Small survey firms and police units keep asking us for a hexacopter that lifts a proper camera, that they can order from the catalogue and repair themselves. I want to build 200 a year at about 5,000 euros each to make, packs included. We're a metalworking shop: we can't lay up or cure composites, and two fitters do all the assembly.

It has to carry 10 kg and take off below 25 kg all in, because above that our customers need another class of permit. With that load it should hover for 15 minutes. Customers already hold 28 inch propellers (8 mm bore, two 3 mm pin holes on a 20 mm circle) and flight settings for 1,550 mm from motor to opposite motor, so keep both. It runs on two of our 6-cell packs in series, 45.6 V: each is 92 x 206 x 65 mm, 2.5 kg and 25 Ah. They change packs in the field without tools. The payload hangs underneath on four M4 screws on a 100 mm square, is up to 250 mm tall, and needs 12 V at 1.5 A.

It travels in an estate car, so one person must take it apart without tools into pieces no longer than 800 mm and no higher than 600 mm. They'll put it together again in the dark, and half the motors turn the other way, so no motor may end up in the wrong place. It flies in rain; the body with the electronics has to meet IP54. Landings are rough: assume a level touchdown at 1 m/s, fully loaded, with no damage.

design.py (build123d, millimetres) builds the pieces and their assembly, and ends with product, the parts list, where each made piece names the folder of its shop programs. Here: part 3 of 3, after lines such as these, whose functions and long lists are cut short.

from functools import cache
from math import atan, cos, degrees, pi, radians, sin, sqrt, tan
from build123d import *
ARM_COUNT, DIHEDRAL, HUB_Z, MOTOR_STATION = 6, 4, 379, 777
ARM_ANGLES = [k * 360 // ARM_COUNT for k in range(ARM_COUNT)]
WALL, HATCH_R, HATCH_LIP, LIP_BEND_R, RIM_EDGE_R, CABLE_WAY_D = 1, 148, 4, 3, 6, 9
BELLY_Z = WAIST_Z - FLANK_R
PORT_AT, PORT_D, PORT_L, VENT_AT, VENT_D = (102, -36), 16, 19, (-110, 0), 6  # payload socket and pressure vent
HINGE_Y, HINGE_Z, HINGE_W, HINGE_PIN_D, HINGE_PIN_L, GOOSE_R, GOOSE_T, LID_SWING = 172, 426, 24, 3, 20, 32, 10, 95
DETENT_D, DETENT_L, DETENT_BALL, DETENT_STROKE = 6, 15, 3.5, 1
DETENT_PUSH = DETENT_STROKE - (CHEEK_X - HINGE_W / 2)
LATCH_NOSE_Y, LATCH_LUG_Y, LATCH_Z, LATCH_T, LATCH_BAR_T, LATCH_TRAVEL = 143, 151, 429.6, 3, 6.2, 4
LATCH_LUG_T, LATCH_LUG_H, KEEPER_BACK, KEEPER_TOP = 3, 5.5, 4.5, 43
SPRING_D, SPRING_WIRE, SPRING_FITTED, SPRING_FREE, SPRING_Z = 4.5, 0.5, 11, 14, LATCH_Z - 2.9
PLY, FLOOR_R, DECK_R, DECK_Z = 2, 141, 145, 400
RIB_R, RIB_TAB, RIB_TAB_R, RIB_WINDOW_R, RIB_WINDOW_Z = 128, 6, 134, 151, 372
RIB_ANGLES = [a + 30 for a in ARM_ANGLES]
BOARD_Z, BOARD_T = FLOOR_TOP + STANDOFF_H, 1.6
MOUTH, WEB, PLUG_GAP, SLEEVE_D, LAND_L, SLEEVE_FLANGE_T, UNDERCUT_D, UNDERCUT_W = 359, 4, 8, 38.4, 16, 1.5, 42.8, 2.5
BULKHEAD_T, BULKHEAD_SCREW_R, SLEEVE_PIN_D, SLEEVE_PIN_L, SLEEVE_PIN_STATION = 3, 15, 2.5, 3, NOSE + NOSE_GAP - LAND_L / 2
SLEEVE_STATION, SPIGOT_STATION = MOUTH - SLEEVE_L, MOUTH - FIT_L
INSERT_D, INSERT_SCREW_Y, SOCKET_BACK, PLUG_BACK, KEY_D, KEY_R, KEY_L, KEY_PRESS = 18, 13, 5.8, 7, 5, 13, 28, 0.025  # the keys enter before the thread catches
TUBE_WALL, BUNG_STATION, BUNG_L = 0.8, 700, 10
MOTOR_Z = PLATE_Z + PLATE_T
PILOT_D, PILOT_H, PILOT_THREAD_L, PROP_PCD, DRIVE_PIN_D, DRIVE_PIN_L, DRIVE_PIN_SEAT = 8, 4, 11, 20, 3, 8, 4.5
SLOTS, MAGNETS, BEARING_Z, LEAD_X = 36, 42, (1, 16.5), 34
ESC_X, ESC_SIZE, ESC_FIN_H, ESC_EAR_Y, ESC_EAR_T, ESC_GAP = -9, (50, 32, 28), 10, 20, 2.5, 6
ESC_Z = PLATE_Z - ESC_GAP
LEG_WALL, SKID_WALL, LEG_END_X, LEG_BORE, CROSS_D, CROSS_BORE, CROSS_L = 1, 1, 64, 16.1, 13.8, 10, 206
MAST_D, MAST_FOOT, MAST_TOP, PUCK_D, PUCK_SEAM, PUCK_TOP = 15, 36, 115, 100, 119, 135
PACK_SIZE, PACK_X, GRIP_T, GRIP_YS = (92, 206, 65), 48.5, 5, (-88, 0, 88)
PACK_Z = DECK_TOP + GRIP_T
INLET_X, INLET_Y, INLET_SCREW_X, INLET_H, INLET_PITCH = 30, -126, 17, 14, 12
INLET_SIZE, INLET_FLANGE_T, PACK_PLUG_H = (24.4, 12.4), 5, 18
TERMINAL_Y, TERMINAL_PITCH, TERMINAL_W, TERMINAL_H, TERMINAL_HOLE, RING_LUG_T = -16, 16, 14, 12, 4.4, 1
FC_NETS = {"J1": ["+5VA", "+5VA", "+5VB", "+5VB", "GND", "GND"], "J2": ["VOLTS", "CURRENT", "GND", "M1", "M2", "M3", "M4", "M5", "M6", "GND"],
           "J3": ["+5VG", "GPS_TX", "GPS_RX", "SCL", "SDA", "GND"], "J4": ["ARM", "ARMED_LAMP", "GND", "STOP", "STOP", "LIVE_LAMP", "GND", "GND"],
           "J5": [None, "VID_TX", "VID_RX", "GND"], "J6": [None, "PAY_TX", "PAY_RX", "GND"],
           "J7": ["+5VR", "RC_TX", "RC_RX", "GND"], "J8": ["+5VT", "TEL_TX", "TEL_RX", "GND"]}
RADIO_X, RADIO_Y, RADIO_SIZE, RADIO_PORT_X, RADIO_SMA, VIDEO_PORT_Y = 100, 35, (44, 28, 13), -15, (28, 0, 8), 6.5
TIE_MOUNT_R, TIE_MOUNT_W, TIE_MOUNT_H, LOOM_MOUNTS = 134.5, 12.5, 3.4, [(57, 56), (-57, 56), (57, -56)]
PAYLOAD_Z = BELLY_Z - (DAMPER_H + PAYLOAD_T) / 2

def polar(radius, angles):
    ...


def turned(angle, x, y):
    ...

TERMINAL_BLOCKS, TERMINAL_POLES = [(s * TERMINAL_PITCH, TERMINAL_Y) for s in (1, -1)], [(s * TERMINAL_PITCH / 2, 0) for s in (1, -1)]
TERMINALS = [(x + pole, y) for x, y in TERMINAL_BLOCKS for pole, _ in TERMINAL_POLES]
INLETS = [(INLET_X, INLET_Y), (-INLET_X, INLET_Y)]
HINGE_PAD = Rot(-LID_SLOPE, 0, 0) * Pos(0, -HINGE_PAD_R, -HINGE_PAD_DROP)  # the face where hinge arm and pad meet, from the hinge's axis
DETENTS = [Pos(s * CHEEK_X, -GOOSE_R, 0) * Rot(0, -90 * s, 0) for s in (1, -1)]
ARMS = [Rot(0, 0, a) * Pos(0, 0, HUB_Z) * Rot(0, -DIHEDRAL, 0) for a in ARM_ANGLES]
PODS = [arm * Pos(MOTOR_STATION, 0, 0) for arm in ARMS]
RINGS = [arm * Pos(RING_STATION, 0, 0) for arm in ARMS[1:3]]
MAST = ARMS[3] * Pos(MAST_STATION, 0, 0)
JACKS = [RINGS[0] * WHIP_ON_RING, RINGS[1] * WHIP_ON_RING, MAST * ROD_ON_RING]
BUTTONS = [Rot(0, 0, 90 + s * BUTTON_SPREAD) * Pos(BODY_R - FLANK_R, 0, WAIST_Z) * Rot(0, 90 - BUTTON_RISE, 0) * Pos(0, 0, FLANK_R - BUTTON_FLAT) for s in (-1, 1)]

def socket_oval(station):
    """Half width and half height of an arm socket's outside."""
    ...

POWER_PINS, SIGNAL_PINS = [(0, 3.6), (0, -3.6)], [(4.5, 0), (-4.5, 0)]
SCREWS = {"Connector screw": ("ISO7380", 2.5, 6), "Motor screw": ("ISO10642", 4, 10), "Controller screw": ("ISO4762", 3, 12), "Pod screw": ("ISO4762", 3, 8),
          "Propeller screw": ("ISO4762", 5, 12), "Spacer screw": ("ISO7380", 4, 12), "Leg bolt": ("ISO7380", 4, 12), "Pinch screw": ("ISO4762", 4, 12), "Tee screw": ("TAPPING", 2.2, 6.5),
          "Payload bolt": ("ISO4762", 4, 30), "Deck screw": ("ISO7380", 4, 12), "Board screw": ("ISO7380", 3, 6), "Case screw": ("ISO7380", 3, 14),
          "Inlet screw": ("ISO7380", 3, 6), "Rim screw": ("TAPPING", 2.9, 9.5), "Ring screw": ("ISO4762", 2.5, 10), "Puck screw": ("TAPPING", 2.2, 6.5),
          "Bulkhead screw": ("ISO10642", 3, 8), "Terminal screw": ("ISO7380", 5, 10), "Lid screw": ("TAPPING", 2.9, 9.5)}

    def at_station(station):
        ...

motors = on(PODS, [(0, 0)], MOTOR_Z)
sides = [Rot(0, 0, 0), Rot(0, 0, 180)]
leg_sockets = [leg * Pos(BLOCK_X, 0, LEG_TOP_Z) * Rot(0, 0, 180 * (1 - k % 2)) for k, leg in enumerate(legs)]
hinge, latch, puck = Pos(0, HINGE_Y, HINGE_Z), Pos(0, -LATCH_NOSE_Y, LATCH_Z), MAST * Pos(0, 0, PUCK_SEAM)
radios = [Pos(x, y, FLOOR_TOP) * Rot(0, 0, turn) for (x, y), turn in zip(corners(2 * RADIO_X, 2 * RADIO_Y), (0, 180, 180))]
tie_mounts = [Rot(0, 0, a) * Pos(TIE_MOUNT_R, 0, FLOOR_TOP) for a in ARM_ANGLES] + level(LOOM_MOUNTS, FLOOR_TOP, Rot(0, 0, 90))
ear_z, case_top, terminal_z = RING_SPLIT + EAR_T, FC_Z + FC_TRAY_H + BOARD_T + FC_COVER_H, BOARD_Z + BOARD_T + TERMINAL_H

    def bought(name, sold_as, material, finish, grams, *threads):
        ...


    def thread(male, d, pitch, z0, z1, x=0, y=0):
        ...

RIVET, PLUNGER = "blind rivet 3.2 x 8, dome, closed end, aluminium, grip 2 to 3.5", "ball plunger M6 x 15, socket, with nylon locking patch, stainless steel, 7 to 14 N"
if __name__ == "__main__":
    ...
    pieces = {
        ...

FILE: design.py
        "Key pin": {"bought": f"ISO2338 {KEY_D}x{KEY_L}"}, "Drive pin": {"bought": f"ISO2338 {DRIVE_PIN_D}x{DRIVE_PIN_L}", "material": "stainless steel 304"},
        **bought("Sleeve pin", f"grooved pin {SLEEVE_PIN_D} x {SLEEVE_PIN_L}, round head, stainless steel, ISO 8746", "stainless steel", "stainless steel", 0.26),
        **{name: {"bought": RIVET, "material": "aluminium", "finish": "aluminium", "grams": 0.3, "set": True} for name in ("Spigot rivet", "Pod rivet")},
        **bought("Detent", PLUNGER, "stainless steel", "stainless steel", 2.5, thread(True, DETENT_D, 1, -DETENT_L, 0)),
        **bought("Detent ball", PLUNGER, "stainless steel", "stainless steel", 0.2),
        **bought("Hinge pin", f"half-length grooved pin ISO 8745, {HINGE_PIN_D} x {HINGE_PIN_L}", "stainless steel", "stainless steel", 1.1),
        **{name: {"bought": f"{standard} {'M' * (standard != 'TAPPING')}{d}x{length}", "material": "stainless steel 304",
                  "finish": "dark grey" if name in ("Propeller screw", "Tee screw") else "stainless steel"} for name, (standard, d, length) in SCREWS.items()},
    }

    # ---- Bodies and joins

    def some(name, count, batch=1):
        return [f"{name}-{(batch - 1) * count + k}" for k in range(1, count + 1)]

    def point(place, x=0, y=0, z=0):
        return [round(v, 4) for v in (place * Pos(x, y, z)).position]

    def way(place, x=0, y=0, z=0):
        return [round(v, 6) for v in (place * Pos(x, y, z)).position - place.position]

    def handed(name, n):
        return f"{name} {'CCW' if n % 2 else 'CW'}-{(n + 1) // 2}"

    def prop(n):
        return handed("Propeller", n)

    def bell(n):
        return [f"Motor bell-{n}", f"Motor magnets-{n}", *some("Bearing inner", 2, n)]

    def stator(n):
        return [f"Motor base-{n}", f"Motor stator-{n}", f"Motor winding-{n}", *some("Bearing outer", 2, n)]

    SIX, FOUR, SHELL, TOP_SHELL = range(1, ARM_COUNT + 1), range(1, 5), "Lower shell-1", "Upper shell-1"
    RADIOS = ["Video link-1", "Command receiver-1", "Telemetry radio-1"]
    joins = [
        [TOP_SHELL, SHELL, "weld"],  # TIG butt seam, in a jig with a mandrel in each nose; dressed flush before painting
        *([copy, half, "glue"] for copy in (*(handed("Sleeve", n) for n in SIX), *some("Bulkhead", 6)) for half in (SHELL, TOP_SHELL)),
        *([copy, SHELL, "glue"] for copy in ("Floor-1", "Vent-1", *some("Rib", 6))), ["Lid gasket-1", TOP_SHELL, "glue"],
        ["Latch housing-1", TOP_SHELL, "glue"],  # screwed, on a bead of sealant round the slot; the latch runs in grease
        *([copy, "Power board-1", "solder"] for copy in some("Terminal block", 2)),
        *([pin, f"Motor bell-{n}", "press"] for n in SIX for pin in some("Drive pin", 2, n)),
        *([limiter, f"Pod-{n}", "press"] for n in SIX for limiter in some("Compression limiter", 4, n)),
        *([copy, "Floor-1", "glue"] for copy in (*some("Rib", 6), *some("Tie mount", 9))),
        *([copy, "Floor-1", "glue"] for copy in RADIOS),  # foam tape that peels off for service
        *([copy, "Floor-1", "press"] for copy in some("Standoff", 14)),
        *([copy, "Deck-1", "glue"] for copy in some("Grip pad", 3)),
        *([f"Battery strap-{k}", other, "tie"] for k, pack in zip(FOUR, (1, 2, 2, 1)) for other in (f"Battery-{pack}", "Deck-1")),  # hook and loop
        *([copy, f"Arm tube-{n}", "glue"] for n in SIX for copy in (handed("Spigot", n), f"Pod-{n}", f"Neck cuff-{n}")),
        *([pin, handed("Spigot", n), "press"] for n in SIX for pin in some("Key pin", 2, n)),
        *([inner, outer, "press"] for n in SIX for inner, outer in ((f"Sleeve pin-{n}", handed("Sleeve", n)), (f"Tube bung-{n}", f"Arm tube-{n}"))),
        *([f"Leg-{k}", f"Leg socket-{k}", "clamp"] for k in FOUR),
        *([f"Tee-{k}", f"Leg-{k}", "glue"] for k in FOUR), *([f"Cross tube-{k}", f"Leg-{k}", "glue"] for k in (1, 2)),
        *([f"Skid cap-{k}", f"Skid-{(k + 1) // 2}", "press"] for k in FOUR),
        *([copy, TOP_SHELL, "glue"] for copy in (*some("Ring top", 2), "Mast ring top-1")),
        *([copy, SHELL, "glue"] for copy in (*some("Ring bottom", 2), "Mast ring bottom-1")),  # screwed together on a bed of adhesive sealant round the cable ways
        ["Puck base-1", "Mast-1", "glue"], ["Hinge pad-1", "Lid-1", "glue"], ["Keeper-1", "Lid-1", "glue"], *([pin, "Hinge bracket-1", "press"] for pin in some("Hinge pin", 2)),
    ]

    # ---- Order of assembly. Machine screws, but for the terminals', and detents, jacks and mast go in with medium threadlocker; the propeller screws take 2 N m, the pod screws 0.9, the terminal screws 2.5.

    TOP, BELOW = [0, 0, 1], [0, 0, -1]

    def put(copies, side=None, travel=30, **more):
        return {"put": [copies] if isinstance(copies, str) else copies, **({"from": side, "travel": travel} if side else {}), **more}

    def group(name, *steps):
        return {"group": name, "steps": steps}

    def sleeve_steps(n):
        out = way(ARMS[n - 1], x=1)
        return [put(f"Bulkhead-{n}", path=[way(ARMS[n - 1], x=-190), [0, 0, 90]]),
                group(f"sleeve {n}", put(handed("Sleeve", n)), put(f"Arm socket-{n}", out, 85), put(some("Connector screw", 2, n), out, 85)),
                put(f"@sleeve {n}", out, 80), put(f"Sleeve pin-{n}", way(ARMS[n - 1], z=-1)),
                put(some("Bulkhead screw", 2, n), path=[way(ARMS[n - 1], x=-190), [0, 0, 90]])]

    def arm_steps(n):
        out, inward, up, down = (way(ARMS[n - 1], *v) for v in ((1, 0, 0), (-1, 0, 0), (0, 0, 1), (0, 0, -1)))
        return [group(f"drive {n}", put(stator(n) + bell(n)), put(f"Motor plate-{n}", down), put(some("Motor screw", 4, n), down), put(some("Controller spacer", 2, n), down),
                      put(f"Speed controller-{n}", down), put(some("Controller screw", 2, n), down)),
                group(f"plug {n}", put(f"Arm plug-{n}"), put(f"Plug seal-{n}", out, 10)),
                group(f"collar {n}", put(f"Collar-{n}"), put(f"Collar ring-{n}", out, 10)),
                group(f"spigot {n}", put(handed("Spigot", n)), put(some("Key pin", 2, n), inward), put(f"Spigot seal-{n}", inward, 35)),
                group(f"pod {n}", put(f"Pod-{n}"), put(some("Compression limiter", 4, n), down, 60)),
                group(f"arm {n}", put(f"Arm tube-{n}"), put(f"Tube bung-{n}", out, 40), put(f"@pod {n}", out, 50),
                      *(put(rivet, way(ARMS[n - 1], y=side)) for rivet, side in zip(some("Pod rivet", 2, n), (1, -1))),
                      put(f"Neck cuff-{n}", inward, 400), put(f"@collar {n}", inward), put(f"@spigot {n}", inward, 55), put(f"Spigot rivet-{n}", down),
                      put(f"@drive {n}", up, 70), put(some("Pod screw", 4, n), down, 60),
                      put(f"@plug {n}", inward), put(some("Connector screw", 2, n + ARM_COUNT), inward)),
                put(f"@arm {n}", out, 90)]

    def gear_steps(n):
        side, pair = sides[n - 1], (2 * n - 1, 2 * n)
        return [group(f"gear {n}", put(f"Skid-{n}"), put(f"Tee-{pair[0]}", way(side, y=1), 220), put(f"Tee-{pair[1]}", way(side, y=-1), 220),
                      put(some("Tee screw", 2, n), way(side, x=-1)), put(f"Skid cap-{pair[0]}", way(side, y=1)), put(f"Skid cap-{pair[1]}", way(side, y=-1)), put(some("Leg", 2, n), TOP),
                      *[put(some("Cross tube", 2), way(side, x=-1), 50)] * (n == 1)),
                put(f"@gear {n}", way(side, x=1), CROSS_L), *(put(f"Pinch screw-{k}", way(leg_sockets[k - 1], y=-1)) for k in pair)]

    def ring_steps(n, place, top, bottom):
        return [put(top, way(place, z=1), 45), put(bottom, way(place, z=-1), 45), put(some("Ring screw", 2, n), way(place, z=1)), put(f"Antenna jack-{n}", way(JACKS[n - 1], z=1))]

    order = [
        put(SHELL), put(TOP_SHELL, TOP),
        group("floor", put("Floor-1"), put(some("Standoff", 14) + some("Tie mount", 9), TOP)), put("@floor", TOP, 110), put("Vent-1", TOP, 110),
        *(step for n, at in enumerate(BUTTONS, 1)
          for step in (put(f"Button seal-{n}", way(at, z=1)), put(f"Button-{n}", way(at, z=1)), put(f"Button nut-{n}", path=[way(at, z=-60), [0, 0, 70]]))),
        group("hinge", put("Hinge bracket-1"), put("Hinge arm-1", turn={"at": point(hinge), "axis": [-1, 0, 0], "angle": 60}, path=[[0, 0, -1], [0, -60, 0]]),
              *(put(copies, way(at, z=-1)) for k, at in enumerate(DETENTS, 1) for copies in (f"Hinge pin-{k}", [f"Detent-{k}", f"Detent ball-{k}"]))),
        put("@hinge", path=[[0, -1.5, -3.3], [0, -50, 0], [0, 0, 60]]), put(some("Rim screw", 2), TOP),
        *(put(f"Rib-{n}", path=[[0, 0, 3], [*turned(a, -60, 0), 0], [0, 0, 120]]) for n, a in zip(SIX, RIB_ANGLES)),
        *(step for n in SIX for step in sleeve_steps(n)),
        put(some("Leg socket", 4), BELOW), put(some("Backing plate", 4), TOP, 110), put(some("Leg bolt", 16), TOP, 110),
        group("payload mount", put("Payload plate-1"), put("Lock washer-1", BELOW), put("Lock screw-1", BELOW),
              put(some("Payload damper", 4), TOP), put(some("Payload damper", 4, 2), BELOW),
              put(some("Damper sleeve", 4), BELOW), put(some("Spacer screw", 4), TOP), put(some("Payload spacer", 4), BELOW)),
        put("@payload mount", BELOW), put(some("Deck post", 4), TOP, 110), put(some("Payload bolt", 4), BELOW, 40),
        put("Payload socket-1", BELOW), put("Payload socket nut-1", TOP, 110),
        *ring_steps(1, RINGS[0], "Ring top-1", "Ring bottom-1"), *ring_steps(2, RINGS[1], "Ring top-2", "Ring bottom-2"),
        *ring_steps(3, MAST, "Mast ring top-1", "Mast ring bottom-1"),

        put("Mast-1", way(MAST, z=1)),
        group("puck", put("Puck base-1"), put("GNSS module-1", way(MAST, z=1)), put(some("Puck screw", 3), way(MAST, z=1))),
        put("@puck", way(MAST, z=1)),  # bonded on the tightened mast, in a jig that points the compass to the front
        put("Puck cap-1", way(MAST, z=1)), put(some("Puck screw", 3, 2), way(MAST, z=-1)),
        group("power board", put("Power board-1"), put(some("Terminal block", 2), TOP)), put("@power board", TOP, 110),
        put(["Regulator board-1", *RADIOS], TOP, 110), put(some("Board screw", 10) + some("Controller damper", 4), TOP, 110),
        *(put(copies, TOP, 110) for copies in ("Inertia plate-1", "Controller tray-1", "Flight board-1", "Controller cover-1", some("Case screw", 4))),
        group("deck", put("Deck-1"), put(some("Battery socket", 2), BELOW), put(some("Inlet screw", 4) + some("Grip pad", 3), TOP)),
        group("latch", put("Latch housing-1"), put("Latch spring-1", TOP), put("Latch-1", TOP)),
        put("@latch", path=[[0, 0, -17], [0, 50, 0], [0, 0, 50]]), put(some("Rim screw", 2, 2), TOP),
        put("Lid gasket-1", TOP),
        put("@deck", path=[[0, 0, 10], [0, 1.5, 0], [0, 0, 70]]), put(some("Deck screw", 4), TOP, 60),
        put(some("Terminal washer", 4), TOP, 90), put(some("Terminal screw", 4), TOP, 90),
        *gear_steps(1), *gear_steps(2),
        *(step for n in SIX for step in arm_steps(n)),
        *(put([f"Antenna nut-{n}", rod], way(JACKS[n - 1], z=1)) for n, rod in enumerate(("Whip antenna-1", "Whip antenna-2", "Rod antenna-1"), 1)),
        put(some("Battery", 2), TOP, 80), put(some("Battery strap", 4), in_place="threaded"), put(some("Battery plug", 2), TOP),  # each pack comes with its lead and plug on
        put("Hinge pad-1", way(HINGE_PAD, z=1)),
        put(some("Lid screw", 4), path=[way(HINGE_PAD, z=-11), [0, -10, 0], [0, 0, 60]]),  # driven from above as the hinge stands open
        group("lid", put("Lid-1"), put("Keeper-1", BELOW, 60)),
        put("@lid", TOP, 60, aside={"Latch-1": [0, -LATCH_TRAVEL, 0]}),  # bonded on its pad while the keeper sits in the latch
        *(put(copies, way(ARMS[n - 1], z=1)) for n in SIX for copies in (some("Drive pin", 2, n), prop(n), f"Propeller washer-{n}", f"Propeller screw-{n}")),
    ]

    # ---- Wiring
    # VBUS  45.6 V, two 6S packs in series, 55 A in the loaded hover and 160 A for seconds: inlets, 8 AWG, lugs and shunt on the power board
    # VARM1 to VARM6  VBUS behind a 30 A fuse for each arm
    # VIN  VBUS behind a 2 A fuse on the power board, to the regulator board
    # +5VA, +5VB  two 2 A converters at 5.4 V, joined by diodes as +5V on the flight board
    # +5VG, +5VR, +5VT  GNSS 0.1 A, command receiver 0.1 A and telemetry 0.2 A, each behind its own 0.5 A resettable fuse
    # PAYLOAD, VIDEO  12 V from a third converter, behind 2 A to the belly socket and 0.5 A to the video link
    # Each motor: three phases from the controller in its pod, which takes its VARM (9.2 A, 26 A peak) and its throttle line by arm feed and arm lead
    # GNSS and compass, radios and payload: a serial port each on the flight board
    # Buttons: ARM sets a latch on the flight board, which lets the six throttles through a gate and lights the button. STOP is normally closed, on doubled leads,
    # and lit while the aircraft is live: pressing it, losing its plug or a stalled processor clears the latch, and all drives stop without the processor

    POWER, REGULATOR, FLIGHT, BOARDS_IN, HERE = "Power board-1", "Regulator board-1", "Flight board-1", "Case screw-4", Location()
    ARM_AMPS = 9.2  # hovering at 23 kg

    def port(board, ref, **more):
        return {"board": board, "ref": ref, **more}

    def end(copy, by, place, at, out, row=(0, 1, 0), **more):
        return {"on": copy, "by": by, "at": point(place, *at), "out": way(place, *out), "row": way(place, *row), **more}

    def mounted(k, across, **more):
        return {"tie": f"Tie mount-{k}", "at": point(tie_mounts[k - 1], z=TIE_MOUNT_H + across / 2), "along": way(tie_mounts[k - 1], 1), **more}

    def rib_tie(k):
        return {"tie": f"Rib-{k}", "at": [*turned(RIB_ANGLES[k - 1], RIB_R - 1.8, 0), RIB_WINDOW_Z + 4], "along": TOP}

    def arm_contacts(copy, place, z):
        spots = zip(("VBUS", "GND", "SIG", "RET"), POWER_PINS + SIGNAL_PINS)
        return end(copy, "solder", place, (0, 0, z), (0, 0, z / abs(z)), pins={pin: point(place, *at, z) for pin, at in spots})

    def arm_wires(n, power, signal):
        return [[f"VARM{n}", f"{power}.2", "arm.VBUS", "AWG14 silicone red", ARM_AMPS], ["GND", f"{power}.1", "arm.GND", "AWG14 silicone black", ARM_AMPS],
                [f"M{n}", signal[0], "arm.SIG", "AWG26 silicone white", 0.01], ["GND", signal[1], "arm.RET", "AWG26 silicone black", 0.01]]

    def one_to_one(unit, ref, size="AWG28", amps=0.5):
        colours = iter(["yellow", "green", "blue", "white", "orange", "violet", "grey", "brown"])
        return [[net, f"{unit}.{k}", f"{ref}.{k}", f"{size} silicone {'black' if net == 'GND' else 'red' if '+' in net else next(colours)}",
                 amps if net == "GND" or "+" in net else 0.01] for k, net in enumerate(FC_NETS[ref], 1)]

    def arm_harnesses(n):
        spoke, pod, late = Rot(0, 0, ARM_ANGLES[n - 1]), PODS[n - 1], {"after": BOARDS_IN}
        fork = {"at": point(spoke, 108, 0, BOARD_Z + 4), "along": way(spoke, 1)}
        return [{"name": f"Arm feed {n}", "after": f"Arm socket-{n}",
                 "ends": {"power": port(POWER, f"J1{n}", **late), "throttle": port(POWER, f"J2{n}", keyed="bound to its arm's power lead", **late),
                          "arm": arm_contacts(f"Arm socket-{n}", at_station(SLEEVE_STATION + WEB)[n - 1], -SOCKET_BACK)},
                 "holds": {"fork": fork, "mount": mounted(n, 7.8, **late)},
                 "runs": [["power", 34, "fork"], covered("twisted", "throttle", 72, "fork"), ["fork", 27, "mount"], covered("braid", "mount", 160, "arm")],
                 "wires": arm_wires(n, "power", ("throttle.1", "throttle.2"))},
                {"name": f"Arm lead {n}", "after": f"@drive {n}",  # drawn through the bung as the drive is lowered, and slides in it for service
                 "ends": {"controller": end(f"Speed controller-{n}", "lead", pod, (ESC_X - ESC_SIZE[0] / 2, 0, ESC_Z - 4), (-1, 0, 0), pitch=4),
                          "arm": arm_contacts(f"Arm plug-{n}", at_station(SPIGOT_STATION)[n - 1], PLUG_BACK)},
                 "holds": {"bung": {"by": f"Tube bung-{n}", "at": point(ARMS[n - 1], BUNG_STATION + BUNG_L / 2), "along": way(pod, 1)}},
                 "runs": [covered("braid", "controller", 40, "bung", 428, "arm")],
                 "wires": arm_wires(n, "controller", ("controller.3", "controller.4"))},
                {"name": f"Phases {n}", "after": f"Speed controller-{n}",
                 "ends": {"motor": end(f"Motor base-{n}", "lead", pod, (LEAD_X, 0, MOTOR_Z), (0, 0, -1), pitch=3.5),
                          "controller": end(f"Speed controller-{n}", "solder", pod, (ESC_X + ESC_SIZE[0] / 2, 0, ESC_Z - 6), (1, 0, 0), pitch=5)},
                 "runs": [["motor", 27, "controller"]],
                 "wires": [[f"{phase}{n}", f"motor.{k}", f"controller.{k}", f"AWG16 silicone {colour}", 14]
                           for k, (phase, colour) in enumerate(zip("UVW", ("yellow", "blue", "orange")), 1)]}]

    def pack_harnesses(n):
        (x, y), (plus, minus), amps = INLETS[n - 1], (("PACK+", "MID"), ("MID", "GND"))[n - 1], ARM_COUNT * ARM_AMPS
        across = {"row": (-1, 0, 0), "pitch": INLET_PITCH}
        pair = [[plus, "a.1", "b.1", "AWG8 silicone red", amps], [minus, "a.2", "b.2", "AWG8 silicone black", amps]]
        lugs = {str(k): [*at, terminal_z] for k, at in enumerate(TERMINALS[2 * n - 2:2 * n], 1)}
        return [{"name": f"Inlet {n}", "after": "Inlet screw-4", "wires": pair, "runs": [["a", 125, [x, -76, 380], "b"]],  # soldered on the bench; the deck lifts out with them
                 "ends": {"a": end(f"Terminal block-{n}", "ring M5", HERE, (*TERMINAL_BLOCKS[n - 1], terminal_z), (0, -1, 0), TOP, pins=lugs, after="Deck screw-4"),
                          "b": end(f"Battery socket-{n}", "solder", HERE, (x, y, DECK_Z - INLET_FLANGE_T), BELOW, **across)}},
                {"name": f"Pack lead {n}", "after": f"Battery plug-{n}", "wires": pair, "runs": [["a", 70, "b"]],
                 "ends": {"a": end(f"Battery-{n}", "lead", HERE, (2.3 * x, -PACK_SIZE[1] / 2, PACK_Z + 48), (0, -1, 0), **across),
                          "b": end(f"Battery plug-{n}", "solder", HERE, (x, y, DECK_Z + INLET_H + PACK_PLUG_H), TOP, **across)}}]

    def antenna_lead(n):
        window, socket = Rot(0, 0, RIB_ANGLES[2 * n - 2]), ARMS[3] * Pos(215, 0, WALL + 1.1 - socket_oval(215)[1])
        grip = ({"on": f"Rib-{2 * n - 1}", "at": point(window, RIB_WINDOW_R, 0, RIB_WINDOW_Z - 7.8), "along": way(window, y=1)} if n < 3 else
                {"on": SHELL, "at": point(socket), "along": way(socket, 1, 0, 0.06)})
        first, second = (65, 150) if n < 3 else (86, 70)
        return {"name": f"Antenna lead {n}", "after": BOARDS_IN, "holds": {"grip": {"by": "tape", **grip}}, "runs": [["radio", first, "grip", second, "jack"]],
                "ends": {"radio": end(RADIOS[n - 1], "SMA", radios[n - 1], RADIO_SMA, (1, 0, 0), fitted_in_place=True),
                         "jack": end(f"Antenna jack-{n}", "lead", JACKS[n - 1], (0, 0, -15), BELOW)},
                "cables": [{"kind": "RG178 coax", "d": 1.8, "from": "radio", "to": "jack", "amps": 0.15}]}

    def radio_port(n, y=0, pins=4):
        return end(RADIOS[n - 1], f"JST GH {pins}", radios[n - 1], (RADIO_PORT_X, y, RADIO_SIZE[2]), TOP, keyed="label")

    def flight_ports(*refs, **more):
        return {ref: port(FLIGHT, ref, keyed="label", **more) for ref in refs}

    def covered(cover, *via):
        return {"via": via, "cover": cover}

    harnesses = [
        *(harness for n in SIX for harness in arm_harnesses(n)),
        *(harness for n in (1, 2) for harness in pack_harnesses(n)),
        *(antenna_lead(n) for n in (1, 2, 3)),  # these and the GNSS lead are fed in as jack and puck are put on, and laid later
        {"name": "Regulator feed", "after": BOARDS_IN, "ends": {"power": port(POWER, "J4"), "regulator": port(REGULATOR, "J1")},
         "runs": [covered("twisted", "power", 115, [0, TERMINAL_Y, 382], [-2, -60, 376], "regulator")],
         "wires": [["VIN", "power.1", "regulator.1", "AWG24 silicone red", 0.8], ["GND", "power.2", "regulator.2", "AWG24 silicone black", 0.8]]},
        {"name": "Throttles", "after": BOARDS_IN, "ends": {"power": port(POWER, "J3"), **flight_ports("J2")},
         "runs": [["power", 70, "J2"]], "wires": one_to_one("power", "J2", amps=0.03)},
        {"name": "Supply loom", "after": BOARDS_IN,
         "ends": {"five": port(REGULATOR, "J2"), "twelve": port(REGULATOR, "J3"), **flight_ports("J1", "J5", "J6"),
                  "video": radio_port(1, VIDEO_PORT_Y, 5), "ethernet": radio_port(1, -VIDEO_PORT_Y),
                  "socket": end("Payload socket-1", "solder", HERE, (*PORT_AT, BELLY_Z + PORT_L), TOP,
                                pins={str(k): point(Pos(*PORT_AT, BELLY_Z + PORT_L), *at) for k, at in enumerate([*polar(2.75, range(-90, 250, 51)), (0, 0)], 1)})},
         "holds": {"front": mounted(7, 5), "rear": mounted(9, 5), "fork": {"at": [52, -8, 383], "along": [0, 1, 0]}},
         "runs": [["five", 80, [40, -82, 376], "rear"], covered("twisted", "twelve", 70, [46, -86, 374], "rear"), covered("braid", "rear", 60, [53, -36, 366], "fork"),
                  covered("braid", "socket", 70, [75, -24, 383], "fork"), covered("braid", "fork", 75, [52, 24, 379], [53, 40, 364], "front"),
                  covered("twisted", "socket", 90, [100, -4, 384], "ethernet"), ["video", 50, [72, 44, 368], "front"],
                  *(["front", length, [50, 78, 376], ref] for ref, length in (("J1", 80), ("J5", 80), ("J6", 70)))],
         "wires": [*one_to_one("five", "J1", "AWG26"),
                   ["PAYLOAD", "twelve.1", "socket.2", "AWG24 silicone red", 1.5], ["GND", "twelve.2", "socket.7", "AWG24 silicone black", 1.5],
                   ["VIDEO", "twelve.3", "video.1", "AWG28 silicone red", 0.25], ["GND", "twelve.4", "video.2", "AWG28 silicone black", 0.25],
                   *([net, first, second, f"AWG28 silicone {colour}", 0.01] for net, first, second, colour in (
                       ("VID_TX", "J5.2", "video.3", "yellow"), ("VID_RX", "J5.3", "video.4", "green"), ("GND", "J5.4", "video.5", "black"),
                       ("PAY_TX", "J6.2", "socket.1", "yellow"), ("PAY_RX", "J6.3", "socket.3", "green"),
                       ("ETH_TXP", "socket.6", "ethernet.1", "orange"), ("ETH_TXN", "socket.4", "ethernet.2", "white"),
                       ("ETH_RXP", "socket.5", "ethernet.3", "blue"), ("ETH_RXN", "socket.8", "ethernet.4", "grey")))]},
        {"name": "Radio loom", "after": BOARDS_IN, "ends": {"command": radio_port(2), "telemetry": radio_port(3), **flight_ports("J7", "J8")},
         "holds": {"front": mounted(8, 3.6)},
         "runs": [["command", 48, [-72, 40, 368], "front"], covered("braid", "telemetry", 115, [-74, 0, 381], [-71, 36, 362], "front"),
                  *(["front", length, [-50, 78, 376], ref] for ref, length in (("J7", 80), ("J8", 70)))],
         "wires": [*one_to_one("command", "J7", amps=0.1), *one_to_one("telemetry", "J8", amps=0.2)]},
        {"name": "GNSS lead", "after": BOARDS_IN, "holds": {"rib": rib_tie(3)}, "wires": one_to_one("gnss", "J3", amps=0.1),
         "ends": {"gnss": end("GNSS module-1", "lead", puck, (0, 0, 2), BELOW, pitch=1), **flight_ports("J3", fitted_in_place=True)},
         "runs": [covered("braid", "gnss", 310, point(MAST, z=MAST_FOOT - 12), point(MAST, -20, 0, 12), point(ARMS[3], 170, -14, -8), [-116, 52, 367], "rib", 150, "J3")]},
        {"name": "Buttons", "after": BOARDS_IN, "holds": {"rib": rib_tie(2)},
         "ends": {**{name: end(f"Button-{k + 1}", "lead", BUTTONS[k], (0, 0, -16), BELOW, pitch=1.5) for k, name in enumerate(("arm", "stop"))}, **flight_ports("J4")},
         "runs": [["arm", 85, [17, 140, 366], "rib"], ["stop", 85, [-17, 140, 366], "rib"], ["rib", 32, "J4"]],
         "wires": [[net, pin, f"J4.{k}", f"AWG28 silicone {colour}", 0.01]
                   for k, (net, pin, colour) in enumerate(zip(FC_NETS["J4"], ("arm.1", "arm.2", "arm.3", "stop.1", "stop.2", "stop.3", "stop.4", "stop.5"),
                                                              ("green", "white", "black", "yellow", "yellow", "orange", "black", "black")), 1)]},
    ]

    def spin(degrees):
        return {f"rotor {n}": degrees * (1 if n % 2 else -1) for n in SIX}

    product = {
        "name": "Industrial hexacopter 1550",
        "yearly": 200,
        "pieces": pieces,
        "bodies": {"airframe": [SHELL], "lid": ["Lid-1", "Hinge arm-1", "Hinge pad-1", "Keeper-1", *some("Lid screw", 4)], "latch": ["Latch-1"],
                   **{f"detent {k}": [f"Detent ball-{k}"] for k in (1, 2)},
                   **{f"rotor {n}": [*bell(n), prop(n), f"Propeller washer-{n}", f"Propeller screw-{n}", *some("Drive pin", 2, n)] for n in SIX}},
        "joins": joins,
        "joints": [*({"name": f"rotor {n}", "type": "hinge", "on": "airframe", "moves": f"rotor {n}", "at": point(motors[n - 1]), "axis": way(motors[n - 1], z=1)} for n in SIX),
                   {"name": "latch", "type": "slide", "on": "airframe", "moves": "latch", "at": point(latch), "axis": [0, -1, 0], "range": [0, LATCH_TRAVEL]},
                   {"name": "lid", "type": "hinge", "on": "airframe", "moves": "lid", "at": point(hinge), "axis": [-1, 0, 0], "range": [0, LID_SWING],
                    "after": {"latch": LATCH_TRAVEL}, "holds_by": ["Keeper-1", "Latch-1"]},
                   *({"name": f"detent {k}", "type": "slide", "on": "airframe", "moves": f"detent {k}", "at": point(hinge * at), "axis": way(at, z=-1),
                      "range": [-DETENT_PUSH, DETENT_STROKE - DETENT_PUSH]} for k, at in enumerate(DETENTS, 1))],
        "followers": [{"joint": f"detent {k}", "between": [f"Detent ball-{k}", "Hinge arm-1"], "toward": -1} for k in (1, 2)],  # they hold the open lid with 0.8 N m
        "stops": [*({"joint": "latch", "at": end, "between": ["Latch-1", "Latch housing-1"]} for end in (0, LATCH_TRAVEL)),
                  {"joint": "lid", "at": LID_SWING, "between": ["Hinge arm-1", "Hinge bracket-1"]}],
        "springs": [{"copy": "Latch spring-1", "from": ["latch", [0, -LATCH_LUG_Y - LATCH_LUG_T, SPRING_Z]], "to": ["airframe", [0, -LATCH_LUG_Y - LATCH_LUG_T - SPRING_FITTED, SPRING_Z]]}],
        "drives": [{"joint": f"rotor {n}", "by": [f"Motor stator-{n}", f"Motor magnets-{n}"], "rated": 1.5, "peak": 2.6, "speed": 21600} for n in SIX],
        "tools": [{"on": "Payload plate-1", "at": [0, 0, PAYLOAD_Z], "payload_kg": 10}],
        "carries": [{"on": ["Payload plate-1"], "newtons": 100}],
        "balances": True,
        "harnesses": harnesses,
        "order": order,
        "show": [{"move": {"latch": LATCH_TRAVEL}, "seconds": 0.3}, {"move": {"lid": LID_SWING}, "seconds": 0.9}, {"move": {"lid": 0}, "seconds": 0.9},
                 {"move": {"latch": 0}, "seconds": 0.3}, {"move": spin(2160), "seconds": 4, "steady": True}],
        "spec": {"grams": 11850,
                 "size": [None, None, 543], "volts": 45.6, "ip": 54,  # the body's rating; the pods are open and drained, with potted controllers
                 "loads": [{"on": f"Motor base-{n}", "newtons": 75, "way": way(motors[n - 1], z=1), "at": point(motors[n - 1])} for n in (1, 2)]},
    }
